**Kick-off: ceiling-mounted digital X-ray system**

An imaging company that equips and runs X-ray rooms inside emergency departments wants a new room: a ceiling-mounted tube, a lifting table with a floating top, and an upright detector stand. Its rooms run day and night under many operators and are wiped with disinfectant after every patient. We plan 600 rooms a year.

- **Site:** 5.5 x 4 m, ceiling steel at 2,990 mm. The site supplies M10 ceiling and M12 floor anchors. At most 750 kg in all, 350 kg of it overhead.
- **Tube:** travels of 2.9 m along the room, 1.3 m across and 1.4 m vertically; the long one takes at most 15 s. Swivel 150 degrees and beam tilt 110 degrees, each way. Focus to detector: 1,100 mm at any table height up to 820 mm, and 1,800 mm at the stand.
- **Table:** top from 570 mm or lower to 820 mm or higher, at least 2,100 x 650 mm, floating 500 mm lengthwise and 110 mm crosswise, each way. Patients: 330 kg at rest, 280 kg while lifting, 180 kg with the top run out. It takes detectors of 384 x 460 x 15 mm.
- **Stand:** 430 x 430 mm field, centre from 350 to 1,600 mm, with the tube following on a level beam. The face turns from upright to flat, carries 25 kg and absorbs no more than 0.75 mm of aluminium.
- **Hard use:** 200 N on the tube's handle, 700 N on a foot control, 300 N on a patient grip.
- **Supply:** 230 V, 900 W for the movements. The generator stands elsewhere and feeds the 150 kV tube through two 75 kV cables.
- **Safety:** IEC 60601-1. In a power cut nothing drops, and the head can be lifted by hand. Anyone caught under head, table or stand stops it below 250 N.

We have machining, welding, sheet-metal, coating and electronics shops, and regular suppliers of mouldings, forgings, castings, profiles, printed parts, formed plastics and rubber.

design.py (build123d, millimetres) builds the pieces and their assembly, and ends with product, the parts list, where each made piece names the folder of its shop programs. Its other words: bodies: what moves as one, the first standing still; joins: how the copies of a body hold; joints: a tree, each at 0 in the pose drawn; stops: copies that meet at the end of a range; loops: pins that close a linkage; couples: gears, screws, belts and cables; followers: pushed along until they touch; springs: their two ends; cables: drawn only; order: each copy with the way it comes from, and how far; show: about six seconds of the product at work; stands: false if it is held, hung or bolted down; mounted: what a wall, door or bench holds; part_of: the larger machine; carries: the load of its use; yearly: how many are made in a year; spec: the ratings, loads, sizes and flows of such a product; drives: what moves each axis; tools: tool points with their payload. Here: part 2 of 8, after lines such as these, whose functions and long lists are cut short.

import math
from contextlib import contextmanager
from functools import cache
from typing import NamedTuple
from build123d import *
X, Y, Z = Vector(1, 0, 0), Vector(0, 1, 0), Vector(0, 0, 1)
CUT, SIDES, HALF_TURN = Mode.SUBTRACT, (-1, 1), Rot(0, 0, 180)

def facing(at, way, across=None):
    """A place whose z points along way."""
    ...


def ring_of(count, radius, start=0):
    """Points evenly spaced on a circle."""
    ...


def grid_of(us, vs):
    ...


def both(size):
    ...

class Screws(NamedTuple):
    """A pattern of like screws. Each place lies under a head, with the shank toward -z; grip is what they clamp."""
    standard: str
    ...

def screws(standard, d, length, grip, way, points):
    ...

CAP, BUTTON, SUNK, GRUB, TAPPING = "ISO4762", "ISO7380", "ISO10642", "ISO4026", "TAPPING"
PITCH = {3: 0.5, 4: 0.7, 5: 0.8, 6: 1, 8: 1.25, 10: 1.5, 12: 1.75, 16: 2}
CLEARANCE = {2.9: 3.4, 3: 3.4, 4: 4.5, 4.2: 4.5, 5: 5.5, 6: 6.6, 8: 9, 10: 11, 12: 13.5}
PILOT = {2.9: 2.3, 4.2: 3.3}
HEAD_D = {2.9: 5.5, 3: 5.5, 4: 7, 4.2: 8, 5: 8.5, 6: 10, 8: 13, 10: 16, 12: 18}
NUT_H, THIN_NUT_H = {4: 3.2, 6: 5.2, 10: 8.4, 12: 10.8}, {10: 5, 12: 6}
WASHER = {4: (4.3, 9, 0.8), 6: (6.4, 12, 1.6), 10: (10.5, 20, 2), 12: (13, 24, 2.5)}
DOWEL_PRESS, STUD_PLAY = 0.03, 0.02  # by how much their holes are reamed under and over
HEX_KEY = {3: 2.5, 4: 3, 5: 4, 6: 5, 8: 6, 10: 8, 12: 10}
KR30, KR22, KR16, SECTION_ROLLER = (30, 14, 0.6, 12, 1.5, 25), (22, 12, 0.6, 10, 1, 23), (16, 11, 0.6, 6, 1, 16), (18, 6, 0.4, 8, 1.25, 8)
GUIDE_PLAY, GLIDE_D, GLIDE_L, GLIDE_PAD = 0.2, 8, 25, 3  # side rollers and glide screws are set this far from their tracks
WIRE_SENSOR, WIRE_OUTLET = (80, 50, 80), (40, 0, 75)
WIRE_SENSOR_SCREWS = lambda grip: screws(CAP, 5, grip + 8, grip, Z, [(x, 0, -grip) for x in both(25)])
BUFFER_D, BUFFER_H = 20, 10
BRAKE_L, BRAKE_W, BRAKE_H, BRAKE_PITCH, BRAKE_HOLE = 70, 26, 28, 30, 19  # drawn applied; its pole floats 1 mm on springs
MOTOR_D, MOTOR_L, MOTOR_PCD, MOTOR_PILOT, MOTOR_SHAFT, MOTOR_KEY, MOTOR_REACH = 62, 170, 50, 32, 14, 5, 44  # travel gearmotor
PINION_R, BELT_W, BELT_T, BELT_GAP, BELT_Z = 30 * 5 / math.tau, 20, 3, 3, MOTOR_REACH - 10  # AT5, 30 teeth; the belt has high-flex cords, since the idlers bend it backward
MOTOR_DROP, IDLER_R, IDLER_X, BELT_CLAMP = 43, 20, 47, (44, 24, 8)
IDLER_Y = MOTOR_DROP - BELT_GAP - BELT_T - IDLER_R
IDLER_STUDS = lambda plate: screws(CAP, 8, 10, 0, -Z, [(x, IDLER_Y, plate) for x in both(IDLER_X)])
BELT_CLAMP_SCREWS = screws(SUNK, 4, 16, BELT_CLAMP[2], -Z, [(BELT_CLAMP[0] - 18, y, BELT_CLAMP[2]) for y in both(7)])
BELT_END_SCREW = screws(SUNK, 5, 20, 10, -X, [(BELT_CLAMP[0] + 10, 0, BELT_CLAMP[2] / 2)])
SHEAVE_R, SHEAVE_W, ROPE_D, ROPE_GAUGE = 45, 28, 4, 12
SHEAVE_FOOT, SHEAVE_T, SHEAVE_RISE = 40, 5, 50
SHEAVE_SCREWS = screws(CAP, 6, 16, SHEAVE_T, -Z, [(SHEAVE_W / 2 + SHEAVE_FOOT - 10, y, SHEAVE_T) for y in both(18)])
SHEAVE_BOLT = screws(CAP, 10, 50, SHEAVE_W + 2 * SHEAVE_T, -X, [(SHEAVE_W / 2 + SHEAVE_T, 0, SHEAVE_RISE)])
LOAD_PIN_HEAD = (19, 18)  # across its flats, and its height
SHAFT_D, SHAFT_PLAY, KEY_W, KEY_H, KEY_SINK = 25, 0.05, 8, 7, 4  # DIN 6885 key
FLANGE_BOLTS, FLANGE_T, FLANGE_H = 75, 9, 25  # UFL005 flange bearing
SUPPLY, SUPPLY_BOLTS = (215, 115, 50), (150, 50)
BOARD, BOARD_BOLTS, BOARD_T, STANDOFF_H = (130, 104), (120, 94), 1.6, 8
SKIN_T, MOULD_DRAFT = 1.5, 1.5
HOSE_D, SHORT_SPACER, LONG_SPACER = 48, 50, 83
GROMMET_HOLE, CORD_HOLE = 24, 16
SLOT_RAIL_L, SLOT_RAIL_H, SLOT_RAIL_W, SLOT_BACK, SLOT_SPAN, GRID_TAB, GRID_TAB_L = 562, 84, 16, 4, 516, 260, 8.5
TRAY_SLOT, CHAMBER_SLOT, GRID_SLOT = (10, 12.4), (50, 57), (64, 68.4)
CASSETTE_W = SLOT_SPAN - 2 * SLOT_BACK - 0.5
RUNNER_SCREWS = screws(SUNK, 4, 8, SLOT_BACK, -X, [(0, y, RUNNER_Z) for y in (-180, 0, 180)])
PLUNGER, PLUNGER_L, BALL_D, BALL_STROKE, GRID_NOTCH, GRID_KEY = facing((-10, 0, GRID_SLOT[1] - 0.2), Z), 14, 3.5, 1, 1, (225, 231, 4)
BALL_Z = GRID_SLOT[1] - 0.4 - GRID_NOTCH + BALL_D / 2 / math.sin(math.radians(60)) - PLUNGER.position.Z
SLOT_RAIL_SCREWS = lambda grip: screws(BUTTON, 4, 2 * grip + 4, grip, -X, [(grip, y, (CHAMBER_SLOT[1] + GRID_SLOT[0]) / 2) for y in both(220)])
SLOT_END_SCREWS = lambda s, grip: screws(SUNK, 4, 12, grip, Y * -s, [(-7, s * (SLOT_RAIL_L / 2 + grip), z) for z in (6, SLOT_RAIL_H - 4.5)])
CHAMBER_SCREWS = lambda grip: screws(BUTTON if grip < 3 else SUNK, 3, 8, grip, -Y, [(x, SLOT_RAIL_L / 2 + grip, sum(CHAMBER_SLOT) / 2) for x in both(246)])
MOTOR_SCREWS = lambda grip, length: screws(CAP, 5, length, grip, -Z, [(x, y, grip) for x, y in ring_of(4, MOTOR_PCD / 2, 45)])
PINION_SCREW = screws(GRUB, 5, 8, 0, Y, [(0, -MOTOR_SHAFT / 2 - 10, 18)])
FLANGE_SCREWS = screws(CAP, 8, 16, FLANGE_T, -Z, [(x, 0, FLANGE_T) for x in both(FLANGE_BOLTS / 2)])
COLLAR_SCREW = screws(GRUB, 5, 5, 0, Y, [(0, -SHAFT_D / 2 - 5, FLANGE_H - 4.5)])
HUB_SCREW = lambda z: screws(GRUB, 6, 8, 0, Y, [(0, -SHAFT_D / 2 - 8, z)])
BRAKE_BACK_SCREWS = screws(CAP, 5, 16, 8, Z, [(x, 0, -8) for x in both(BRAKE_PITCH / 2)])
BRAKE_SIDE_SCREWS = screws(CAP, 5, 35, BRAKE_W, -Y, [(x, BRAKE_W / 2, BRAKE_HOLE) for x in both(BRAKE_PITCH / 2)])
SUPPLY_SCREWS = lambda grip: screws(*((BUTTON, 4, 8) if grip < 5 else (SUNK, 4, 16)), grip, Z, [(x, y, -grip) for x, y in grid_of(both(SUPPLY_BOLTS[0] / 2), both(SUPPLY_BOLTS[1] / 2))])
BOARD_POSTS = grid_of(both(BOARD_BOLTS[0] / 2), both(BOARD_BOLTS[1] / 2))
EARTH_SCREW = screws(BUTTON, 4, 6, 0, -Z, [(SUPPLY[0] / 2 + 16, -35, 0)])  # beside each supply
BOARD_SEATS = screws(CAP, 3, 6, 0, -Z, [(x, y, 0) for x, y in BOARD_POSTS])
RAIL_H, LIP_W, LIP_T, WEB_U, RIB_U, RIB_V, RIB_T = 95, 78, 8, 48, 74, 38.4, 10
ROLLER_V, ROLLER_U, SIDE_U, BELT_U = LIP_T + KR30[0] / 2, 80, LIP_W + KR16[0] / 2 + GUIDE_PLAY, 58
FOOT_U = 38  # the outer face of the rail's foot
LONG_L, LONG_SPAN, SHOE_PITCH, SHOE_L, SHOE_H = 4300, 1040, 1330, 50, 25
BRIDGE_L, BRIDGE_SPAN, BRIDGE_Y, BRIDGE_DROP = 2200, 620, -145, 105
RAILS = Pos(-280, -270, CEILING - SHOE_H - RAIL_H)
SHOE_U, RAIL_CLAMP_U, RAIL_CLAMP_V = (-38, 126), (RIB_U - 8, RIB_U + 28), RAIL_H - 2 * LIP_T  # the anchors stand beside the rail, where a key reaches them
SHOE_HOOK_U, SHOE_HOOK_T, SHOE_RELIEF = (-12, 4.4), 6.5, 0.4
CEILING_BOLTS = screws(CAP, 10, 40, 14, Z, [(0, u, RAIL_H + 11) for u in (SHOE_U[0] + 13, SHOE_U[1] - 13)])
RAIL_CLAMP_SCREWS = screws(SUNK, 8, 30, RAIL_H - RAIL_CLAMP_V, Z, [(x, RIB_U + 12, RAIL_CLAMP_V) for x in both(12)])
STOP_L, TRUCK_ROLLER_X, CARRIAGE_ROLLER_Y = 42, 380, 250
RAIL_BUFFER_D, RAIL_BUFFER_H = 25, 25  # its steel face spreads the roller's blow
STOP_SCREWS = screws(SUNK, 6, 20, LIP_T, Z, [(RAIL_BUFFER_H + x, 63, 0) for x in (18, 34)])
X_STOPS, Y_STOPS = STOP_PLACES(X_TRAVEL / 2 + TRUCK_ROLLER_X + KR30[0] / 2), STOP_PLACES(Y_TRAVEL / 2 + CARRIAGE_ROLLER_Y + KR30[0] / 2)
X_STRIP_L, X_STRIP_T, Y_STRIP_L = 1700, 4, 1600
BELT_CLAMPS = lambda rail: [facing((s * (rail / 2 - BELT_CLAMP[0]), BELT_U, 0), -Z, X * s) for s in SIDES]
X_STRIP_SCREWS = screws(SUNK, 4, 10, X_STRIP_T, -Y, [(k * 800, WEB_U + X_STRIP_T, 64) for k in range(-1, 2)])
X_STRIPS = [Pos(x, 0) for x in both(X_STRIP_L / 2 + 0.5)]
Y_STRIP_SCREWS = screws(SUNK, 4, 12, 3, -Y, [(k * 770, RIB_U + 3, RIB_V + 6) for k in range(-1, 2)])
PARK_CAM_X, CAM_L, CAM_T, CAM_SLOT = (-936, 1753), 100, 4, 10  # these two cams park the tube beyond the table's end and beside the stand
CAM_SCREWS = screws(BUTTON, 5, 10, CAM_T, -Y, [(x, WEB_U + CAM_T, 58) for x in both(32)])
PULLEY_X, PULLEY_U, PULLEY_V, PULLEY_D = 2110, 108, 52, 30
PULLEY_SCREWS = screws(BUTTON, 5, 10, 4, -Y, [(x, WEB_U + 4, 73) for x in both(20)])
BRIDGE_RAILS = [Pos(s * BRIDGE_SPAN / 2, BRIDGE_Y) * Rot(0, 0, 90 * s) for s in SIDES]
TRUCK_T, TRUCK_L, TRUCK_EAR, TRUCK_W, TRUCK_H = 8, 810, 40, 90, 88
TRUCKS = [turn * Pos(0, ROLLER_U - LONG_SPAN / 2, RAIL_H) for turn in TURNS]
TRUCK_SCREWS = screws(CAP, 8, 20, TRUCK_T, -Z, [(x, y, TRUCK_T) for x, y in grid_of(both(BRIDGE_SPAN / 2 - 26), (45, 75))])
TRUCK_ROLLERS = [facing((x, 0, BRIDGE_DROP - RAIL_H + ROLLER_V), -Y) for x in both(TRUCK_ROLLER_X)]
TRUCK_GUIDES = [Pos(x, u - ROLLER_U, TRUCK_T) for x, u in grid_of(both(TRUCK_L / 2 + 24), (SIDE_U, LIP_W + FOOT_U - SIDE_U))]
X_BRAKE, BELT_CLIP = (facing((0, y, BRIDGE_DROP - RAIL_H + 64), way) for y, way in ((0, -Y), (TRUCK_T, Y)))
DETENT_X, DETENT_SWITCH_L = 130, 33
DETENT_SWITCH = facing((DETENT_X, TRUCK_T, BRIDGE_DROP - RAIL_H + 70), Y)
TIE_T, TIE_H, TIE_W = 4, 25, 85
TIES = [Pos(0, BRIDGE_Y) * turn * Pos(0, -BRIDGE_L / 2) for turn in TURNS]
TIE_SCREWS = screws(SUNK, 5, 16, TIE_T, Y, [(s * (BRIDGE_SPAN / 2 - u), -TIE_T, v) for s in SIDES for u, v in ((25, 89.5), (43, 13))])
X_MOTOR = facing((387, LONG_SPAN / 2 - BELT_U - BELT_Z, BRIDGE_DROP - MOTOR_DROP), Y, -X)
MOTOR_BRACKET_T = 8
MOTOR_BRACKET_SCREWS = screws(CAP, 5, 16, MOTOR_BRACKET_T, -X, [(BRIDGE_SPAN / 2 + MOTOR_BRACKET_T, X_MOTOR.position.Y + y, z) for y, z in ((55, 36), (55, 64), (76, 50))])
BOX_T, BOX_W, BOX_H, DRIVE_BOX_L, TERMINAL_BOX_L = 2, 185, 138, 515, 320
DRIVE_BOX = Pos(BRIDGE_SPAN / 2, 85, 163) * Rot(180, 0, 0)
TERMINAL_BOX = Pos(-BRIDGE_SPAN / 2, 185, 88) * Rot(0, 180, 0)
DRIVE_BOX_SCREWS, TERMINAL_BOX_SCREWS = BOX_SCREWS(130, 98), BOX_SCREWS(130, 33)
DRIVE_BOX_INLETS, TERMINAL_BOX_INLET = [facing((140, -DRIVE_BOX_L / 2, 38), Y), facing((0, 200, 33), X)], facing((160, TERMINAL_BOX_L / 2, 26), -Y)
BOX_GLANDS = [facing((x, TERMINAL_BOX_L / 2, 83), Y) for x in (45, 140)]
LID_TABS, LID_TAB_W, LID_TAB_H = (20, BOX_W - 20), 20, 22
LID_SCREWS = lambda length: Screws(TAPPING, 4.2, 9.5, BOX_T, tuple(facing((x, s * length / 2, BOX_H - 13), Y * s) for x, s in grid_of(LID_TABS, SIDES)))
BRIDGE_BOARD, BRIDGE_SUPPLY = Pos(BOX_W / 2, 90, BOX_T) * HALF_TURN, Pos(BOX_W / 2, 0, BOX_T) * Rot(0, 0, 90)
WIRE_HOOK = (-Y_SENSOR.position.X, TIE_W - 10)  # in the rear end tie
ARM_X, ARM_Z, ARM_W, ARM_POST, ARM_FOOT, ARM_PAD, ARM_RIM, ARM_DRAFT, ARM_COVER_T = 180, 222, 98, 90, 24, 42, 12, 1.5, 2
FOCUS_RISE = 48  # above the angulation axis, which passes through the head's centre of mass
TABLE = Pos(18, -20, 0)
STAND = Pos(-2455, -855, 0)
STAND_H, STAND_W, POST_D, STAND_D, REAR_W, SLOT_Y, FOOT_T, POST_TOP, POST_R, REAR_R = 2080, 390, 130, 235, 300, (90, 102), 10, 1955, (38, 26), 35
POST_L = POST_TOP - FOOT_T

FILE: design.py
POSTS = [Pos(0, 0, FOOT_T + POST_L / 2) * turn for turn in (Location(), Rot(180, 0, 0))]
CENTRE_HEIGHTS, CENTRE_POSE, TILT_RANGE = (300, 1800), 1515, (-20, 90)
LIFT = STAND * Pos(0, 0, CENTRE_POSE)
CHEEK_Y, CHEEK_T, PIVOT_REACH, STAND_ARM_Z, CHEEK_Z = 92, 8, 428, (-111, 71), (-230, 110)
STAND_ROLLER_X, STAND_ROLLER_Z, RECESS_X, RECESS_Y = -20, (-205, 70), (-126, -39), 139
POST_BOSSES, STRIP_BOSSES, ROD_POINTS, ROD_D = [(-20, 127), (-116, 151), (-65, 181)], [(-10, y) for y in both(60)], [(-175, y) for y in both(133)], 14
END_SCREWS = lambda standard, d, length, points, s: screws(standard, d, length, FOOT_T, Z * -s, [(x, y, FOOT_T + POST_L / 2 + s * (POST_L / 2 + FOOT_T)) for x, y in points])
POST_SCREWS = lambda s: END_SCREWS(SUNK, 8, 30, POST_BOSSES + [(x, -y) for x, y in POST_BOSSES], s)
STRIP_SCREWS, ROD_SCREWS = (lambda s: END_SCREWS(SUNK, 4, 20, STRIP_BOSSES, s)), (lambda s: END_SCREWS(SUNK, 6, 25, ROD_POINTS, s))
STAND_ANCHORS = grid_of((-50, -200), both(65))  # for the site's M12 floor anchors
POST_BUFFERS = [facing((STAND_ROLLER_X, CHEEK_Y + CHEEK_T + KR30[1] + KR30[2] + 0.8, z), -Y) for z in both(FOOT_T + POST_L / 2 - CENTRE_HEIGHTS[0] - STAND_ROLLER_Z[0] + KR30[0] / 2 + BUFFER_D / 2)]
REAR_SCREWS = screws(BUTTON, 5, 8, SKIN_T, X, [(-POST_D - SKIN_T, REAR_W / 2 + 14, z) for z in (-880, -290, 290, 880)])
STAND_SHEAVE = Pos(-175 + SHEAVE_R, 0, POST_TOP + FOOT_T) * Rot(0, 0, 90)
CAP_WALL, CAP_R, CAP_STEP = 3, 18, 10
STAND_CAP_SCREWS = Screws(BUTTON, 4, 12, CAP_WALL + 1, tuple(facing((-80, s * STAND_W / 2, POST_TOP + FOOT_T / 2), Y * s) for s in SIDES))
WEIGHT, WEIGHT_CORE, WEIGHT_LOW, GLIDE_T = (15, 246, 380), 25, 35, 10  # a core between four plates
WEIGHT_T = WEIGHT_CORE + 4 * WEIGHT[0]
COUNTERWEIGHT = STAND * Pos(-175, 0, WEIGHT_LOW + CENTRE_HEIGHTS[1] - CENTRE_POSE)
WEIGHT_BOLTS = screws(CAP, 10, 100, WEIGHT_T, X, [(-WEIGHT_T / 2, 0, z) for z in (90, 270)])
GLIDE_SCREWS = lambda s: screws(SUNK, 6, 25, GLIDE_T, Z * -s, [(0, y, WEIGHT[2] / 2 + s * (WEIGHT[2] / 2 + GLIDE_T)) for y in both(90)])
STAND_MOTOR = facing((RECESS_X[0] + MOTOR_DROP, CHEEK_Y, -130), Y, -Z)
STAND_CLAMPS = [facing((RECESS_X[0], CHEEK_Y + BELT_Z, FOOT_T + POST_L / 2 + s * (POST_L / 2 - BELT_CLAMP[0])), X, Z * s) for s in SIDES]
BRAKE_X, BRAKE_LEAD_Z, STAND_STRIP_Z, PACKER_T = -83, -68, (60, 1900), 8
STAND_BRAKES = [facing((BRAKE_X, -CHEEK_Y - CHEEK_T - PACKER_T, z), -Y, Z) for z in (62, -16, -200)]
STAND_BRAKE_SCREWS = BRAKE_BACK_SCREWS._replace(length=25, grip=16).moved(Pos(0, 0, -8))
CARRIAGE_TIE = 20
# Under the folded detector the arm steps down, and its nose is round about the pivot, so that fingers keep 26 mm at every tilt
NOSE_R, NOSE_LEAN, NOSE_LAP, ARM_STEP_X = 52, 25, 12, (135, 160)
on_nose = lambda radius, z: (PIVOT_REACH + (radius + z * math.sin(math.radians(NOSE_LEAN))) / math.cos(math.radians(NOSE_LEAN)), z)
ARM_TOP = [(*on_nose(NOSE_R, NOSE_R), NOSE_R), (ARM_STEP_X[1], NOSE_R, 6), (ARM_STEP_X[0], STAND_ARM_Z[1], 6)]
WRAP_SEAM_Z = -NOSE_R * math.sin(math.radians(NOSE_LEAN)) - NOSE_LAP
WRAP_SEATS = lambda s: list(zip((40, 310), (STAND_ARM_Z[1], NOSE_R) if s > 0 else STAND_ARM_Z[:1] * 2))
CARRIAGE_TIES = [(-85, CHEEK_Z[1] - 10), (-60, CHEEK_Z[0] + 15)] + [(x, z - s * (SKIN_T + CARRIAGE_TIE / 2)) for s in SIDES for x, z in WRAP_SEATS(s)]
WRAP_SCREWS = lambda s: screws(BUTTON, 4, 10, SKIN_T, Z * -s, [(x, y, z) for x, z in WRAP_SEATS(s) for y in both(60)])
ARM_GLAND = (95, 45, STAND_ARM_Z[0])
TILT_SHAFT = facing((PIVOT_REACH, 0, 0), Y)
TILT_MOTOR = TILT_SHAFT * Pos(0, 0, CHEEK_Y) * Rot(180, 0, 0)
TILT_CASE_R, TILT_CASE_BACK, TILT_CASE_LOW, TILT_WORM_Z, TILT_MOTOR_D, TILT_MOTOR_L, HAND_KEY = 48, -76, -88, -55, 64, 150, (-35, 8)
TILT_MOTOR_SCREWS = screws(CAP, 8, 25, CHEEK_T, Z, [(x, z, -CHEEK_T) for x, z in ((-64, 36), (-26, 36), (-64, -72), (-4, -72))])
TILT_BEARINGS = [TILT_SHAFT * Pos(0, 0, s * (CHEEK_Y + CHEEK_T)) * Rot(0, 90 - 90 * s, 0) for s in SIDES]
BRACKET_Y, BRACKET_T, BRACKET_KEY_L = 142, 25, 32
TILT_KEYS = [(47, 70), *((y, BRACKET_KEY_L) for y in both(BRACKET_Y))]
STAND_GLIDES = lambda s: [facing((STAND_ROLLER_X, s * (POST_BUFFERS[0].position.Y - GUIDE_PLAY), z - math.copysign(40, z)), Y * s) for z in STAND_ROLLER_Z]
LIFT_SENSOR = facing((-56, CHEEK_Y, 15), -Y, Z)
LIFT_WIRE = tuple((LIFT_SENSOR * Pos(WIRE_OUTLET)).position)[:2]
SWITCH_MAT, SWITCH_MAT_T, MAT_LEAD = ((ARM_STEP_X[1] + 4, PIVOT_REACH), both(CHEEK_Y + CHEEK_T)), 4, (180, 0)  # over the arm's whole width, where the detector folds down
ARM_COLLAR, ARM_COLLAR_T = ((2, 48), (STAND_ARM_Z[0], STAND_ARM_Z[1] + 10)), 8
CAP_PANEL, CAP_PANEL_Z, PANEL_TAPE_T = Pos(0, 0, POST_TOP + 0.5) * Rot(0, -3, 0), (-30, 70), 0.8  # foam tape takes up the formed cap's unevenness
# The detector's zero is the tilt pivot.
PANEL = LIFT * Pos(PIVOT_REACH, 0, 0)
PANEL_FACE, PANEL_BACK, PANEL_T, FACE_W, FACE_Z, FACE_SHOULDER, FACE_RIM, FACE_WALL, CHIN = 242, 82, 3, 575, (-290, 306), 272, 18, 3, (65, 26)
PANEL_SLOTS = facing((140, 0, 0), X, -Z)
DETECTOR_FACE = facing((PANEL_FACE - FACE_RIM, 0, 0), X, Y)
PANEL_INLET, WRAP_INLET, PLATE_INLET, FACE_CORE, LINER_T = (-50, -130), (360, -50), (0, 266), (276, 256), 1
PANEL_HALF = SLOT_SPAN / 2 + PANEL_T
BRACKET_SCREWS = screws(CAP, 8, 20, PANEL_T, -X, [(PANEL_BACK + PANEL_T, 0, z) for z in (-90, 0, 90)])
BRACKET_GRUB = screws(GRUB, 6, 12, 0, X, [(-SHAFT_D / 2 - 12, 0, 0)])
FACE_SCREWS = lambda s: screws(TAPPING, 2.9, 9.5, FACE_WALL + 0.6, Y * -s, [(PANEL_FACE - FACE_RIM + 5, s * (FACE_W / 2 + 0.1), z) for z in both(200)])
FIELD, FIELD_D, FIELD_PITCH, MARK_W, MARK_DEPTH = 430, 80, 166, 2.5, 0.5
LEDGE, LEDGE_Z = (FACE_W - 32, 12, 10), FACE_Z[0] + 8
FIXED_DETECTOR = (470, 500, 36)
FIXED_DETECTOR_SCREWS = screws(BUTTON, 5, 10, 2, Z, [(x, y, TRAY_SLOT[0]) for x, y in grid_of(both(200), both(220))])
DOOR_SCREWS = screws(TAPPING, 2.9, 6.5, 2, Y, [(120, -SLOT_RAIL_L / 2 - PANEL_T - 2, z) for z in both(225)])
HANDLE_FACE, CUP_X, CUP_Z, CUP_L, CUP_DEPTH = -SLOT_RAIL_L / 2 - GRID_TAB_L, (170, 196), (-126, 160), 80, 20
KEYPAD, KEYPAD_Z, KEYPAD_WALL = (140, 286, 34), 126, 3
KEYPADS = [facing((PANEL_BACK - KEYPAD[0] / 2, s * FACE_W / 2, KEYPAD_Z), Y * -s) for s in SIDES]
KEYPAD_SCREWS = lambda s: screws(BUTTON, 4, 12, PANEL_T + KEYPAD_WALL + 0.5, -X, [(PANEL_BACK + PANEL_T, s * (FACE_W / 2 - 22), KEYPAD_Z + z) for z in both(90)])
GRIP_D, GRIP_Y, GRIP_R = 22, 266, 70
GRIP_PATH = [(PANEL_BACK, -34), (-145, -34), (-185, -PANEL_HALF - GRIP_D / 2), (PANEL_FACE - FACE_RIM - 2, -PANEL_HALF - GRIP_D / 2)]
GRIP_END_SCREW = screws(CAP, 8, 20, PANEL_T, -X, [(PANEL_BACK + PANEL_T, 0, GRIP_PATH[0][1])])
GRIP_SCREW = screws(BUTTON, 6, 35, GRIP_D + PANEL_T, Z, [(115, 0, -PANEL_HALF - GRIP_D)])
DUCT, DUCT_Y, DUCT_WALL, DUCT_PLATE_T = (180, 830, LONG_SPACER + 3), 370, 3, 3
HOSE_DUCT = facing((-POST_D - SKIN_T, DUCT_Y, 1645), X, Y)
DUCT_MOUTH, DUCT_INLETS = (-45, 42), [(x, -150) for x in (50, 25, 0)]  # mains, bus and the detector's lead
DUCT_SPACERS = [(0, -330), (0, 130)]
DUCT_STOP = Pos(40, -150, DUCT[2])
DUCT_SCREWS = screws(BUTTON, 5, 10, DUCT_WALL, -Z, [(x, y, DUCT[2]) for x, y in DUCT_SPACERS])
DUCT_SUPPLY, DUCT_BOARD = Pos(0, 265) * Rot(0, 0, -90), Pos(0, 30) * Rot(0, 0, 90)
DUCT_PLATE_SCREWS = Screws(BUTTON, 5, 10, SKIN_T + DUCT_PLATE_T, tuple(POSTS[0] * at * Pos(0, 0, DUCT_PLATE_T) for at in REAR_SCREWS.places[2:]))
DUCT_ARMS = [at.position.Z + POSTS[0].position.Z - HOSE_DUCT.position.Z for at in REAR_SCREWS.places[2:]]

# ---- The room ----
# Two cams behind the bridge lock the focal spot over the table's middle, and, with the beam level, at the chest distance from the stand's detector
CHEST_SID = 1800
CHEST_FOCUS = (PANEL * PANEL_SLOTS).position.X + TRAY_SLOT[0] + 2 + FIXED_DETECTOR[2] + CHEST_SID
CAM_X = (*PARK_CAM_X, *(RAILS.position.X + DETENT_X + ARM_X - x for x in (TABLE.position.X, CHEST_FOCUS - FOCUS_RISE)))


# ---- Sketches and features ----
def outline(*corners):
    """A closed sketch through (u, v) or (u, v, corner radius); (u, v, "via") is a point on an arc between its neighbours."""
    points, stops = [Vector(*c[:2]) for c in corners], []
    for k, corner in enumerate(corners):
        here, radius = points[k], corner[2] if len(corner) > 2 else 0
        if radius == "via" or not radius:
            stops.append((here, radius == "via"))
            continue
        back, on = (points[k - 1] - here).normalized(), (points[(k + 1) % len(points)] - here).normalized()
        half = math.radians(back.get_angle(on)) / 2
        leg, bulge = radius / math.tan(half), radius / math.sin(half) - radius
        stops += [(here + back * leg, False), (here + (back + on).normalized() * bulge, True), (here + on * leg, False)]
    edges = []
    for (a, a_via), (b, b_via), (c, _) in zip(stops, stops[1:] + stops[:1], stops[2:] + stops[:2]):
        if b_via:
            edges.append(Edge.make_three_point_arc(a, b, c))
        elif not a_via and (b - a).length > 1e-6:
            edges.append(Edge.make_line(a, b))
    face = Face(Wire(edges))
    return face if face.normal_at().Z > 0 else -face


def oblong(u, v, radius=0):
    (u0, u1), (v0, v1) = sorted(u), sorted(v)
    return outline((u0, v0, radius), (u1, v0, radius), (u1, v1, radius), (u0, v1, radius))


def disc(d, u=0, v=0):
    return Face(Wire.make_circle(d / 2, Plane((u, v, 0))))


def mirrored(*half):
    """The corners of a symmetric outline from those of its right half, listed upward."""
    return (*half, *((-c[0], *c[1:]) for c in reversed(half) if c[0]))


def bent(path, t, radius):
    """The section of a bent sheet: one face runs along path, and the metal lies on its left. A corner may name its own inside radius."""
    points, radii = [Vector(*p[:2]) for p in path], [p[2] if len(p) > 2 else radius for p in path]
    lefts = [Z.cross(b - a).normalized() for a, b in zip(points, points[1:])]
    near, far = [], []
    for k, (point, radius) in enumerate(zip(points, radii)):
        before, after = lefts[max(k - 1, 0)], lefts[min(k, len(lefts) - 1)]
        turn, other = before.cross(after).Z, point + (before + after) * (t / (1 + before.dot(after)))
        near.append((point.X, point.Y, 0 if abs(turn) < 1e-9 else radius + t * (turn > 0)))
        far.append((other.X, other.Y, 0 if abs(turn) < 1e-9 else radius + t * (turn < 0)))
    return outline(*near, *far[::-1])


def prism(sketch, axis, span, mode=Mode.ADD):
    """Extrudes a sketch along X (drawn in y, z), Y (in x, z) or Z (in x, y)."""
    plane = Plane.YZ if axis is X else Plane.XZ if axis is Y else Plane.XY
    extrude(Pos(axis * min(span)) * (plane * sketch), max(span) - min(span), dir=axis, mode=mode)


def block(x, y, z, mode=Mode.ADD):
    prism(oblong(x, y), Z, z, mode)


def rounds(d, points, axis, span, mode=CUT):
    """Holes, or with Mode.ADD pins, along an axis."""
    prism(Sketch([disc(d, *point) for point in points]), axis, span, mode)


def spin(*profile, mode=Mode.ADD, at=Location()):
    """Revolves the corners (r, z) about Z."""
    revolve(at * (Plane.XZ * outline(*profile)), Axis.Z.located(at), mode=mode)


@cache
def hole_shape(*profile):
    return Solid.revolve(Plane.XZ * outline(*profile), 360, Axis.Z)


def cut_holes(places, *profile):
    add([at * hole_shape(*profile) for at in places], mode=CUT)


def clear(*patterns, sunk=0):
    """Clearance holes through the grip; countersunk where the screws are, and counterbored by sunk."""
    for s in patterns:
        r = CLEARANCE[s.d] / 2
        if s.standard == SUNK:
            cut_holes(s.places, (0, 0), (1.12 * s.d, 0), (r, r - 1.12 * s.d), (r, -s.grip), (0, -s.grip))
        elif sunk:
            cut_holes(s.places, (0, sunk), (HEAD_D[s.d] / 2 + 1, sunk), (HEAD_D[s.d] / 2 + 1, 0), (r, 0), (r, -s.grip), (0, -s.grip))
        else:
            cut_holes(s.places, (0, 0.5), (r, 0.5), (r, -s.grip), (0, -s.grip))


def tap(*patterns, through=0):
    """Tapped holes behind the grip (pilot holes for tapping screws): blind, or through a wall of that thickness."""
    for s in patterns:
        r, top = PILOT.get(s.d, s.d) / 2, -s.grip
        if through:
            cut_holes(s.places, (0, top + 0.3), (r, top + 0.3), (r, top - through), (0, top - through))
        elif s.standard == TAPPING:
            cut_holes(s.places, (0, top), (r, top), (r, -s.length - 1), (0, -s.length - 1))
        else:
            pitch = PITCH[s.d]
            core, end = r - pitch / 2, -s.length - 2 * pitch
            cut_holes(s.places, (0, top), (r, top), (r, end), (core, end), (core, end - 2 * pitch), (0, end - 2 * pitch - 0.6 * core))


def threads(*patterns, past=2):
    """The tapped holes of a bought unit."""
    return [{"male": False, "d": s.d, "pitch": PITCH[s.d], "from": list((at * Pos(0, 0, -s.grip)).position), "to": list((at * Pos(0, 0, -s.length - past * PITCH[s.d])).position)} for s in patterns for at in s.places]


def stud(d, length, pitch=None, plain=0):
    return [{"male": True, "d": d, "pitch": pitch or PITCH[d], "from": [0, 0, -plain], "to": [0, 0, -length]}]


def hexagon(flats):
    return outline(*ring_of(6, flats / math.sqrt(3)))


def bores(d, places, through):
    cut_holes(places, (0, 0.3), (d / 2, 0.3), (d / 2, -through), (0, -through))


def roller_holes(size, places, through):
    bores(size[3] + STUD_PLAY, places, through)


def drafted(sketch, z, depth, radius):
    """A sketch extruded from z downward, narrowing by the mould's draft, with its lower edge rounded."""
    face = Pos(0, 0, z) * sketch
    with BuildPart() as part:
        extrude(-face if face.normal_at().Z > 0 else face, depth, taper=MOULD_DRAFT)
        fillet(part.faces().sort_by(Axis.Z)[0].edges(), radius)
    return part.part


def keyed_bore(span):
    """The bore of a hub on a 25 mm shaft, with its keyway toward +y."""
    rounds(SHAFT_D, [(0, 0)], Z, span)
    block(both(KEY_W / 2), (0, SHAFT_D / 2 + KEY_H - KEY_SINK + 0.3), span, CUT)


# ---- Bought parts that the three machines share ----
@cache
def make_screw(standard, d, length):
    r, tip = d / 2, min(0.12 * d, 0.6)
    shank = ((0, -length), (r - tip, -length), (r, tip - length))
    with BuildPart() as part:
        if standard == CAP:
            spin(*shank, (r, 0), (HEAD_D[d] / 2, 0), (HEAD_D[d] / 2, 0.9 * d), (HEAD_D[d] * 0.45, d), (0, d))
            prism(hexagon(HEX_KEY[d]), Z, (0.45 * d, d), CUT)
        elif standard == BUTTON:
            head = 1.9 * d if d < 6 else 1.75 * d
            spin(*shank, (r, 0), (head / 2, 0), (head / 2, 0.08 * d), (0.36 * head, 0.37 * d, "via"), (0.2 * head, 0.55 * d), (0, 0.55 * d))
            prism(hexagon(0.6 * d), Z, (0.2 * d, d), CUT)
        elif standard == SUNK:
            spin(*shank, (r, -0.62 * d), (1.12 * d, 0), (0, 0))
            prism(hexagon(0.62 * d), Z, (-0.44 * d, 0), CUT)
        elif standard == GRUB:
            spin(*shank, (r, 0), (0, 0))
            prism(hexagon(r), Z, (-0.5 * d, 0), CUT)
        else:
            spin((0, -length), (0.1 * d, -length), (r, 0.8 * d - length), (r, 0), (HEAD_D[d] / 2, 0), (HEAD_D[d] / 2, 0.48 * d), (0.62 * d, 0.83 * d), (0, 0.83 * d))
            for u, v in ((0.5, 0.1), (0.1, 0.5)):
                block(both(u * d), both(v * d), (0.4 * d, d), CUT)
    return part.part


@cache
def make_nut(d, height=None):
    with BuildPart() as part:
        prism(hexagon(HEAD_D[d]), Z, (0, height or NUT_H[d]))
        rounds(d, [(0, 0)], Z, (0, d))
    return part.part


@cache
def make_thin_nut(d):
    return make_nut(d, THIN_NUT_H[d])


@cache
def make_lock_nut(d):
    with BuildPart() as part:
        add(make_nut(d))
        spin((d / 2, NUT_H[d]), (0.7 * d, NUT_H[d]), (0.7 * d, NUT_H[d] + 0.3 * d, d / 10), (d / 2, NUT_H[d] + 0.3 * d))
    return part.part


@cache
def make_washer(d):
    with BuildPart() as part:
        bore, outside, t = WASHER[d]
        prism(disc(outside) - disc(bore), Z, (0, t))
    return part.part


def stud_roller(d, width, shoulder, thread, pitch, length):
    with BuildPart() as part:
        spin((0, -length), (thread / 2 - 0.5, -length), (thread / 2, 0.5 - length), (thread / 2, 0), (0.8 * thread, 0), (0.8 * thread, shoulder),
             (d / 2, shoulder, 0.5), (d / 2, shoulder + width, 0.5), (0, shoulder + width))
        prism(hexagon(thread / 2), Z, (shoulder + width - 3, shoulder + width), CUT)
    return part.part


@cache
def make_track_roller():
    return stud_roller(*KR30)


@cache
def make_small_roller():
    return stud_roller(*KR22)


@cache
def make_side_roller():
    return stud_roller(*KR16)


def stud_buffer(d, h):
    with BuildPart() as part:
        spin((0, -8), (3, -8), (3, 0), (d / 2, 0), (d / 2, h, 1), (0, h))
    return part.part


@cache
def make_buffer():
    return stud_buffer(BUFFER_D, BUFFER_H)


@cache
def make_rail_buffer():
    return stud_buffer(RAIL_BUFFER_D, RAIL_BUFFER_H)


@cache
def make_glide_screw():
    """The face of its pad lies at z = 0."""
    with BuildPart() as part:
        r = GLIDE_D / 2
        spin((0, -GLIDE_L), (r - 0.6, -GLIDE_L), (r, 0.6 - GLIDE_L), (r, -GLIDE_PAD), (r - 1, -GLIDE_PAD), (r - 1, 0, 0.5), (0, 0))
        prism(hexagon(r), Z, (-GLIDE_L, r - GLIDE_L), CUT)
    return part.part


def glide_holes(places, gap, through):
    """Tapped holes for glide screws, in a plate that lies gap behind their pads."""
    tap(Screws(GRUB, GLIDE_D, GLIDE_L, gap, tuple(places)), through=through)


@cache
def make_wire_sensor():
    """It stands on z = 0, and its wire leaves toward +x."""
    with BuildPart() as part:
        length, width, height = WIRE_SENSOR
        prism(oblong(both(length / 2), (0, height), 3), Y, both(width / 2))
        tap(WIRE_SENSOR_SCREWS(8))
    return part.part


@cache
def make_magnet_brake():
    """The pole face looks toward +z."""
    with BuildPart() as part:
        prism(oblong(both(BRAKE_L / 2), both(BRAKE_W / 2), 2), Z, (0, BRAKE_H))
        tap(BRAKE_BACK_SCREWS)
        clear(BRAKE_SIDE_SCREWS)
    return part.part


@cache
def make_travel_gearmotor():
    with BuildPart() as part:
        r = MOTOR_D / 2
        spin((0, -MOTOR_L), (r - 4, -MOTOR_L), (r - 2, 2 - MOTOR_L), (r - 2, -60), (r, -60), (r, 0), (MOTOR_PILOT / 2, 0), (MOTOR_PILOT / 2, 3), (MOTOR_SHAFT / 2 + 0.05, 3), (MOTOR_SHAFT / 2 + 0.05, -30), (0, -30))
        tap(MOTOR_SCREWS(10, 20))
    return part.part


@cache
def make_travel_gearmotor_shaft():
    with BuildPart() as part:
        rounds(MOTOR_SHAFT, [(0, 0)], Z, (-29.9, MOTOR_REACH), Mode.ADD)
        block(both(MOTOR_KEY / 2 - 0.01), (0, -MOTOR_SHAFT / 2 - 2), (14, MOTOR_REACH - 2))
    return part.part


@cache
def make_pinion():
    """Drawn as it sits on the gearmotor, without its teeth."""
    with BuildPart() as part:
        r, flange, near, far = PINION_R - BELT_T / 2, PINION_R + 3, BELT_Z - BELT_W / 2 - 0.3, BELT_Z + BELT_W / 2 + 0.3
        spin((MOTOR_SHAFT / 2, 14), (17, 14), (17, near - 1.2), (flange, near - 1.2), (flange, near), (r, near), (r, far), (flange, far), (flange, far + 1.2), (MOTOR_SHAFT / 2, far + 1.2))
        block(both(MOTOR_KEY / 2), (0, -MOTOR_SHAFT / 2 - 2.3), (0, 2 * MOTOR_REACH), CUT)
        tap(PINION_SCREW, through=9)
    return part.part


@cache
def make_drive_idler():
    with BuildPart() as part:
        spin((0, -10), (3.5, -10), (4, -9.5), (4, 0), (8, 0), (8, 11), (IDLER_R, 11, 0.5), (IDLER_R, 38, 0.5), (0, 38))
        prism(hexagon(6), Z, (34, 38), CUT)
    return part.part


@cache
def make_belt_clamp():
    """It lies on z = 0, and the belt comes in at x = 0."""
    with BuildPart() as part:
        length, width, height = BELT_CLAMP
        block((0, length), both(width / 2), (0, height))
        block((0, 4), both(BELT_W / 2 + 0.3), (BELT_GAP, BELT_GAP + BELT_T), CUT)
        clear(BELT_CLAMP_SCREWS)
        tap(BELT_END_SCREW)
    return part.part


@cache
def make_sheave():
    with BuildPart() as part:
        w, r, g = SHEAVE_W / 2 - 2, SHEAVE_R + 3, ROPE_D / 2 + 0.3
        grooves = [p for z in both(ROPE_GAUGE / 2) for p in ((r, z - g), (SHEAVE_R, z - g), (SHEAVE_R - g, z, "via"), (SHEAVE_R, z + g), (r, z + g))]
        spin((12.05, -w), (r, -w), *grooves, (r, w), (12.05, w))
    return part.part


@cache
def make_sheave_hub():
    with BuildPart() as part:
        w = SHEAVE_W / 2
        spin((5.1, -w), (15, -w), (15, 1.9 - w), (12, 1.9 - w), (12, w - 1.9), (15, w - 1.9), (15, w), (5.1, w))
    return part.part


def load_pin(axle):
    """An axle that weighs what it carries; its head holds the amplifier."""
    with BuildPart() as part:
        r, length = axle.d / 2, axle.length
        spin((0, -length), (r - 0.6, -length), (r, 0.6 - length), (r, 0), (0, 0))
        prism(hexagon(LOAD_PIN_HEAD[0]), Z, (0, LOAD_PIN_HEAD[1]))
    return part.part


@cache
def make_sheave_load_pin():
    return load_pin(SHEAVE_BOLT)


@cache
def make_sheave_bracket():
    with BuildPart() as part:
        x = SHEAVE_W / 2
        prism(bent([(x, SHEAVE_RISE + 18), (x, 0), (x + SHEAVE_FOOT, 0)], SHEAVE_T, 6), Y, both(30))
        clear(SHEAVE_SCREWS, SHEAVE_BOLT)
    return part.part

@cache
def make_flange_bearing():
    with BuildPart() as part:
        prism(outline((-FLANGE_BOLTS / 2 - 22, 0, 10), (0, -34, 30), (FLANGE_BOLTS / 2 + 22, 0, 10), (0, 34, 30)), Z, (0, FLANGE_T))
        rounds(54, [(0, 0)], Z, (0, FLANGE_H - 8), Mode.ADD)
        spin((0, 0), (17.05, 0), (17.05, 3.9), (20, 3.9), (20, 12.1), (17.05, 12.1), (17.05, FLANGE_H), (0, FLANGE_H), mode=CUT)
        clear(FLANGE_SCREWS)
    return part.part


@cache
def make_flange_bearing_ring():
    with BuildPart() as part:
        spin((SHAFT_D / 2, 1), (17, 1), (17, 4), (19.95, 4), (19.95, 12), (17, 12), (17, FLANGE_H), (SHAFT_D / 2, FLANGE_H))
        tap(COLLAR_SCREW, through=6)
    return part.part


def hub_room(width):
    spin((0, 0), (20.05, 0), (20.05, 9.9), (26, 9.9), (26, width - 9.9), (20.05, width - 9.9), (20.05, width), (0, width), mode=CUT)


def hollow_hub(width):
    with BuildPart() as part:
        spin((5, 1), (20, 1), (20, 10), (25.9, 10), (25.9, width - 10), (20, width - 10), (20, width + 14), (5, width + 14))
        keyed_bore((0, width + 14))
        tap(HUB_SCREW(width + 7), through=9)
    return part.part


def keyed_shaft(length, *keys):
    """Along z, with its keyways (middle, length) toward +y."""
    with BuildPart() as part:
        r = (SHAFT_D - SHAFT_PLAY) / 2
        spin((0, -length / 2), (r - 1, -length / 2), (r, 1 - length / 2), (r, length / 2 - 1), (r - 1, length / 2), (0, length / 2))
        for middle, key in keys:
            prism(oblong(both(KEY_W / 2), (middle - key / 2, middle + key / 2), KEY_W / 2), Y, (SHAFT_D / 2 - KEY_SINK, SHAFT_D), CUT)
    return part.part


def shaft_key(length):
    with BuildPart() as part:
        prism(oblong(both(KEY_W / 2 - 0.01), both(length / 2), KEY_W / 2 - 0.01), Y, (SHAFT_D / 2 - KEY_SINK, SHAFT_D / 2 - KEY_SINK + KEY_H))
    return part.part


@cache
def make_power_supply():
    with BuildPart() as part:
        block(both(SUPPLY[0] / 2), both(SUPPLY[1] / 2), (0, SUPPLY[2]))
        block((SUPPLY[0] / 2 - 16, SUPPLY[0]), both(SUPPLY[1]), (20, SUPPLY[2]), CUT)
        tap(SUPPLY_SCREWS(1.5)._replace(length=8))
    return part.part


@cache
def make_node_board():
    with BuildPart() as part:
        prism(oblong(both(BOARD[0] / 2), both(BOARD[1] / 2), 3), Z, (0, BOARD_T))
        rounds(3.2, BOARD_POSTS, Z, (0, BOARD_T))
    return part.part


@cache
def make_board_post():
    with BuildPart() as part:
        prism(hexagon(5.5), Z, (0, STANDOFF_H))
        rounds(3, [(0, 0)], Z, (-6, 0), Mode.ADD)
        rounds(3, [(0, 0)], Z, (2, STANDOFF_H))
    return part.part


def spacer(length):
    with BuildPart() as part:
        prism(hexagon(10), Z, (0, length))
        rounds(5, [(0, 0)], Z, (-10, 0), Mode.ADD)
        rounds(5, [(0, 0)], Z, (length - 14, length))
    return part.part


@cache
def make_short_spacer():
    return spacer(SHORT_SPACER)


@cache
def make_long_spacer():
    return spacer(LONG_SPACER)


@cache
def make_slot_rail():
    """Along y, with its back at x = 0; its slots take the stand's detector plate, the exposure chamber and the grid."""
    with BuildPart() as part:
        block((-SLOT_BACK, 0), both(SLOT_RAIL_L / 2), (0, SLOT_RAIL_H))
        for low, high in (TRAY_SLOT, CHAMBER_SLOT, GRID_SLOT):
            block((-SLOT_RAIL_W, 0), both(SLOT_RAIL_L / 2), (low - 3.5, high + 3.5))
            block((-SLOT_RAIL_W, -SLOT_BACK), both(SLOT_RAIL_L / 2), (low, high), CUT)
        block((-SLOT_RAIL_W, 0), both(SLOT_RAIL_L / 2), (GRID_SLOT[1], SLOT_RAIL_H))
        block((-12, 0), both(SLOT_RAIL_L / 2), (2, TRAY_SLOT[0]))
        prism(outline((0, 0), (0, 2), (-2, 0)), Y, both(SLOT_RAIL_L / 2), CUT)
        tap(SLOT_RAIL_SCREWS(3), *(SLOT_END_SCREWS(s, 3) for s in SIDES))
        tap(screws(GRUB, 6, PLUNGER_L, 0, -Z, [(PLUNGER.position.X, 0, SLOT_RAIL_H)]), through=SLOT_RAIL_H - GRID_SLOT[1])
        clear(RUNNER_SCREWS)
    return part.part


@cache
def make_exposure_chamber():
    """Its side bars lie in the slots, and are screwed to the far wall."""
    with BuildPart() as part:
        span = (CHAMBER_SLOT[0], CHAMBER_SLOT[1] - 0.3)
        block(both(CASSETTE_W / 2), both(235), span)
        for s in SIDES:
            block((s * 238, s * CASSETTE_W / 2), (-235, SLOT_RAIL_L / 2), span)
        tap(CHAMBER_SCREWS(2))
    return part.part


@cache
def make_grid():
    """It lies against the far wall, and its tab stands out through the near one."""
    with BuildPart() as part:
        span = (GRID_SLOT[0], GRID_SLOT[1] - 0.4)
        block(both(CASSETTE_W / 2), both(SLOT_RAIL_L / 2), span)
        block(both(GRID_TAB / 2), (-SLOT_RAIL_L / 2 - GRID_TAB_L, 0), span)
        block(GRID_KEY[:2], both(SLOT_RAIL_L / 2), (span[1], span[1] + GRID_KEY[2]))
        half, end = GRID_NOTCH * math.tan(math.radians(60)), SLOT_RAIL_L / 2
        for s in SIDES:  # the notches, and the lead-ins that lift the balls
            edge = (s * (SLOT_SPAN / 2 - SLOT_RAIL_W), s * SLOT_SPAN / 2)
            prism(outline((-half, span[1]), (0, span[1] - GRID_NOTCH), (half, span[1])), X, edge, CUT)
            prism(outline((end - 5, span[1]), (end, span[1] - 1.5), (end, span[1])), X, edge, CUT)
    return part.part


def grid_opening():
    """The sketch, in x and z of the slots, of the opening that the grid and its rib pass."""
    return oblong(both(CASSETTE_W / 2 + 0.5), (GRID_SLOT[0] - 0.5, GRID_SLOT[1] + 0.5)) + oblong((GRID_KEY[0] - 1, GRID_KEY[1] + 1), (GRID_SLOT[0], GRID_SLOT[1] + GRID_KEY[2] + 0.5))


@cache
def make_ball_plunger():
    with BuildPart() as part:
        r = BALL_D / 2 + 0.02
        spin((r, 0), (2.5, 0), (3, 0.5), (3, PLUNGER_L), (0, PLUNGER_L), (0, BALL_D + 1), (r, BALL_D + 1))
        prism(hexagon(3), Z, (PLUNGER_L - 3, PLUNGER_L), CUT)
    return part.part


@cache
def make_plunger_ball():
    with BuildPart() as part:
        with Locations((0, 0, BALL_Z)):
            Sphere(BALL_D / 2)
    return part.part


def grommet(hole, sheet, wall=2.5, lip=2.5):
    """Its groove lies from z = 0 to the sheet's thickness."""
    with BuildPart() as part:
        r = hole / 2
        spin((r - wall, -3), (r - 0.5, -3), (r + 0.8, -1), (r + 0.8, 0), (r, 0), (r, sheet), (r + lip, sheet), (r + lip, sheet + 2), (r - wall, sheet + 2))
    return part.part


@cache
def make_grommet():
    return grommet(GROMMET_HOLE, 3)


@cache
def make_thin_grommet():
    return grommet(GROMMET_HOLE, 2)


def cord_grip(sheet):
    """Its flange lies on z = 0, and it snaps in behind the sheet."""
    with BuildPart() as part:
        r = CORD_HOLE / 2
        spin((4.2, -sheet - 5.5), (r - 0.8, -sheet - 5.5), (r + 0.5, -sheet - 1), (r + 0.5, -sheet), (r - 0.1, -sheet), (r - 0.1, 0), (r + 2, 0), (r + 2, 3, 1), (4.2, 3))
    return part.part


@cache
def make_hose_gland():
    """Its flange lies on z = 0, and its barbed spigot snaps into a 52 mm hole in sheet of up to 2 mm."""
    with BuildPart() as part:
        r = HOSE_D / 2 + 0.5
        spin((r, -7), (r + 0.8, -7), (r + 2, -3), (r + 2, -2), (r + 1.4, -2), (r + 1.4, 0), (r + 8, 0), (r + 8, 4), (r + 4, 6), (r + 4, 18), (r, 18))
    return part.part


# ---- Ceiling suspension ----
def rail_section():
    top, rib = RAIL_H - LIP_T, RIB_V + RIB_T
    skin = outline((0, 18, 1), (FOOT_U, 18, 1), (FOOT_U, 0, 1), (LIP_W, 0, 1), (LIP_W, LIP_T, 1), (WEB_U, LIP_T, 1), (WEB_U, RIB_V, 1), (RIB_U, RIB_V, 0.5), (RIB_U, rib, 0.5), (WEB_U, rib, 1),
                   (WEB_U, top, 1), (RIB_U, top, 0.5), (RIB_U, RAIL_H, 1), (0, RAIL_H, 1), (0, top, 0.5), (5, top, 0.5), (5, top - 7, 0.5), (0, top - 7, 0.5))
    return skin - outline((6, 24, 2), (42, 24, 2), (42, 84, 2), (11, 84, 2), (11, 74, 2), (6, 74, 2))


def long_rail(*tapped):
    with BuildPart() as part:
        prism(rail_section(), X, both(LONG_L / 2))
        clear(STOP_SCREWS.moved(*X_STOPS))
        tap(*tapped, through=LIP_T + 1)
    return part.part


@cache
def make_front_rail():
    return long_rail(X_STRIP_SCREWS.moved(*X_STRIPS))


@cache
def make_rear_rail():
    return long_rail(CAM_SCREWS.moved(*(Pos(x, 0) for x in CAM_X)), PULLEY_SCREWS.moved(*(Pos(x, 0) for x in both(PULLEY_X))), BELT_CLAMP_SCREWS.moved(*BELT_CLAMPS(LONG_L)))


@cache
def make_ceiling_shoe():
    """Its hook takes the rail's outer edge."""
    with BuildPart() as part:
        top, hook, (outer, inner) = RAIL_H + SHOE_H, RAIL_H - LIP_T, SHOE_U
        (back, toe), sole, relief = SHOE_HOOK_U, hook - SHOE_HOOK_T, RAIL_H + SHOE_RELIEF
        prism(outline((outer, RAIL_H), (back, RAIL_H), (back, sole), (toe, sole), (toe, hook), (0, hook), (0, relief), (WEB_U, relief), (WEB_U, RAIL_H), (inner, RAIL_H), (inner, top), (outer, top)), X, both(SHOE_L / 2))
        clear(CEILING_BOLTS, sunk=11)
        tap(RAIL_CLAMP_SCREWS)
    return part.part


@cache
def make_rail_clamp():
    """It stands on its heel, and its toe squeezes the rail's inner edge against the shoe"""
    with BuildPart() as part:
        (toe, heel), hook = RAIL_CLAMP_U, RAIL_H - LIP_T
        prism(outline((toe, RAIL_CLAMP_V, 1), (heel, RAIL_CLAMP_V, 1), (heel, RAIL_H, 0.5), (heel - 6, RAIL_H), (heel - 7, RAIL_H - 0.5), (RIB_U + 0.3, RAIL_H - 0.5, 0.5), (RIB_U + 0.3, hook), (toe, hook, 0.5)), X, both(SHOE_L / 2))
        clear(RAIL_CLAMP_SCREWS)
    return part.part


@cache
def make_end_stop():
    with BuildPart() as part:
        block((RAIL_BUFFER_H, RAIL_BUFFER_H + STOP_L), (63 - 12.5, 63 + 12.5), (LIP_T, LIP_T + 30))
        tap(STOP_SCREWS, screws(CAP, 6, 7, 0, X, [(RAIL_BUFFER_H, 63, ROLLER_V)]))
    return part.part


@cache
def make_long_brake_strip():
    with BuildPart() as part:
        block(both(X_STRIP_L / 2), (WEB_U, WEB_U + X_STRIP_T), (64 - 14, 64 + 14))
        clear(X_STRIP_SCREWS)
    return part.part


@cache
def make_bridge_brake_strip():
    with BuildPart() as part:
        block(both(Y_STRIP_L / 2), (RIB_U, RIB_U + 3), (RIB_V + 0.5, RIB_V + 50.5))
        clear(Y_STRIP_SCREWS)
    return part.part


@cache
def make_belt_clip():
    with BuildPart() as part:
        block(both(22), both(7), (0, 8))
        tap(BRAKE_BACK_SCREWS, through=8)
    return part.part


@cache
def make_detent_switch():
    with BuildPart() as part:
        rounds(8, [(0, 0)], Z, (-DETENT_SWITCH_L, 0), Mode.ADD)
        prism(hexagon(13), Z, (0, 3))
    return part.part


@cache
def make_detent_cam():
    """Its slots let it be set to the room."""
    with BuildPart() as part:
        span, r = (WEB_U, WEB_U + CAM_T), CLEARANCE[CAM_SCREWS.d] / 2
        prism(outline(*mirrored((CAM_L / 2, 50, 3), (CAM_L / 2, 72, 3), (20, 80, 10), (7, 80, 1), (0, 62, 2))), Y, span)
        for x, _, z in (at.position for at in CAM_SCREWS.places):
            prism(oblong((x - CAM_SLOT / 2 - r, x + CAM_SLOT / 2 + r), (z - r, z + r), r), Y, span, CUT)
    return part.part


@cache
def make_pulley_bracket():
    with BuildPart() as part:
        prism(bent([(WEB_U, 84), (WEB_U, PULLEY_V), (PULLEY_U + 22, PULLEY_V)], 4, 4), X, both(32))
        clear(PULLEY_SCREWS)
        rounds(6, [(0, PULLEY_U)], Z, (PULLEY_V, PULLEY_V + 4))
    return part.part


def belt_pulley(can):
    with BuildPart() as part:
        r = PULLEY_D / 2
        spin((0, -4), (3, -4), (3, 0), (6, 0), (6, 2), (r + 2, 2), (r + 2, 3), (r - 1, 3), (r - 1, 13), (r + 2, 13), (r + 2, 14), (12, 14), (12, 14 + can), (0, 14 + can))
    return part.part


@cache
def make_belt_idler():
    return belt_pulley(2)


@cache
def make_belt_potentiometer():
    return belt_pulley(24)


def bridge_rail(side, *walls):
    with BuildPart() as part:
        rail = BRIDGE_RAILS[side > 0]
        prism(rail_section(), X, both(BRIDGE_L / 2))
        clear(STOP_SCREWS.moved(*Y_STOPS))
        tap(TRUCK_SCREWS.moved(*TRUCKS).seen_from(rail), through=12)
        tap(*(pattern.seen_from(rail) for pattern in walls), through=7)
        tap(TIE_SCREWS.moved(*TIES).seen_from(rail))
        if side < 0:
            tap(Y_STRIP_SCREWS)
        else:
            tap(BELT_CLAMP_SCREWS.moved(*BELT_CLAMPS(BRIDGE_L)), through=LIP_T)
    return part.part


@cache
def make_left_bridge_rail():
    return bridge_rail(-1, TERMINAL_BOX_SCREWS.moved(TERMINAL_BOX))


@cache
def make_right_bridge_rail():
    return bridge_rail(1, DRIVE_BOX_SCREWS.moved(DRIVE_BOX), MOTOR_BRACKET_SCREWS)


def truck_angle():
    """What the two trucks share."""
    prism(bent([(0, TRUCK_H), (0, 0), (TRUCK_W, 0)], TRUCK_T, 10), X, both(TRUCK_L / 2))
    clear(TRUCK_SCREWS, BRAKE_BACK_SCREWS.moved(X_BRAKE))
    tap(Screws(CAP, 8, DETENT_SWITCH_L, 0, (DETENT_SWITCH,)), through=TRUCK_T)  # in the front truck, the brake's lead passes here
    roller_holes(KR30, TRUCK_ROLLERS, TRUCK_T)


@cache
def make_truck():
    with BuildPart() as part:
        half, tip = TRUCK_L / 2, TRUCK_GUIDES[1].position.Y - 12
        truck_angle()
        for s in SIDES:
            prism(outline((s * half, 26), (s * (half + 8), 26), (s * (half + 8), tip, 5), (s * (half + TRUCK_EAR), tip, 5), (s * (half + TRUCK_EAR), TRUCK_W, 10), (s * half, TRUCK_W)), Z, (0, TRUCK_T))
        roller_holes(KR16, TRUCK_GUIDES, TRUCK_T)
    return part.part


@cache
def make_rear_truck():
    with BuildPart() as part:
        truck_angle()
    return part.part


@cache
def make_end_tie():
    with BuildPart() as part:
        half, inner, low = BRIDGE_SPAN / 2, BRIDGE_SPAN / 2 - RIB_U - 6, RAIL_H - TIE_H
        prism(outline(*mirrored((inner, low + 8), (inner, low + 13), (half - WEB_U - 4, low + 13), (half - WEB_U - 4, LIP_T + 2, 2), (half - LIP_W, LIP_T + 2, 2), (half - LIP_W, 0, 2), (half - 35, 0, 2), (half - 35, 18, 2), (half, 18, 2),
                                (half, RAIL_H + 3, 2))), Y, (-TIE_T, 0))
        prism(bent([(-TIE_T, low + 10), (-TIE_T, low), (TIE_W, low)], TIE_T, 4), X, both(inner))
        clear(TIE_SCREWS)
        rounds(TIE_T, [WIRE_HOOK], Z, (low, low + TIE_T))
    return part.part


@cache
def make_motor_bracket():
    """Drawn about the gearmotor's face."""
    with BuildPart() as part:
        wall = BRIDGE_SPAN / 2 - X_MOTOR.position.X
        prism(bent([(wall, 86), (wall, 0), (IDLER_X + 12, 0)], MOTOR_BRACKET_T, 12), Z, (-38, IDLER_Y + 7))
        seat = Pos(X_MOTOR.position)
        clear(MOTOR_BRACKET_SCREWS.seen_from(seat), MOTOR_SCREWS(MOTOR_BRACKET_T, 16).moved(X_MOTOR).seen_from(seat))
        tap(IDLER_STUDS(MOTOR_BRACKET_T).moved(X_MOTOR).seen_from(seat), through=MOTOR_BRACKET_T)
        rounds(MOTOR_PILOT + 0.5, [(0, 0)], Y, (0, MOTOR_BRACKET_T))
    return part.part


def open_box(length):
    """A floor and four walls; the wall at x = 0 lies on the rail."""
    t, half = BOX_T, length / 2
    prism(bent([(0, BOX_H - t), (0, 0), (BOX_W, 0), (BOX_W, BOX_H - t)], t, t), Y, both(half - 2 * t - 1))
    prism(bent([(-half, BOX_H - t), (-half, 0), (half, 0), (half, BOX_H - t)], t, t), X, (2 * t + 1, BOX_W - 2 * t - 1))
    for y in both(half - t / 2):
        block((0, BOX_W), (y - t / 2, y + t / 2), (2 * t + 2, BOX_H - t))
    clear(LID_SCREWS(length))


def box_lid(length):
    """Its four tabs lie inside the box's end walls."""
    with BuildPart() as part:
        t, end, low = BOX_T, length / 2 - BOX_T, BOX_H - LID_TAB_H
        block((0, BOX_W), both(length / 2), (BOX_H - t, BOX_H))
        for x in LID_TABS:
            for s in SIDES:
                block((x - LID_TAB_W / 2 - t, x + LID_TAB_W / 2 + t), (s * (end - 3 * t), s * length), (low, BOX_H), CUT)
            prism(bent([(end, low), (end, BOX_H), (-end, BOX_H), (-end, low)], t, t), X, (x - LID_TAB_W / 2, x + LID_TAB_W / 2))
        tap(LID_SCREWS(length), through=t)
    return part.part


@cache
def make_drive_box():
    with BuildPart() as part:
        open_box(DRIVE_BOX_L)
        clear(DRIVE_BOX_SCREWS)
        tap(BOARD_SEATS.moved(BRIDGE_BOARD), through=BOX_T)
        (x, _, z), r = (DRIVE_BOX.inverse() * X_MOTOR).position, MOTOR_D / 2 + 3
        prism(oblong((x - r, x + r), (z - r, 2 * BOX_H), r), Y, (-DRIVE_BOX_L, 3 - DRIVE_BOX_L / 2), CUT)
        bores(GROMMET_HOLE, [at * Pos(0, 0, BOX_T) for at in DRIVE_BOX_INLETS], BOX_T)
    return part.part


@cache
def make_drive_box_lid():
    return box_lid(DRIVE_BOX_L)


@cache
def make_terminal_box():
    with BuildPart() as part:
        open_box(TERMINAL_BOX_L)
        clear(TERMINAL_BOX_SCREWS, SUPPLY_SCREWS(BOX_T).moved(BRIDGE_SUPPLY), EARTH_SCREW._replace(grip=BOX_T).moved(BRIDGE_SUPPLY))
        bores(HOSE_D + 4, BOX_GLANDS, BOX_T)
        bores(GROMMET_HOLE, [TERMINAL_BOX_INLET * Pos(0, 0, BOX_T)], BOX_T)
    return part.part


@cache
def make_terminal_box_lid():
    return box_lid(TERMINAL_BOX_L)
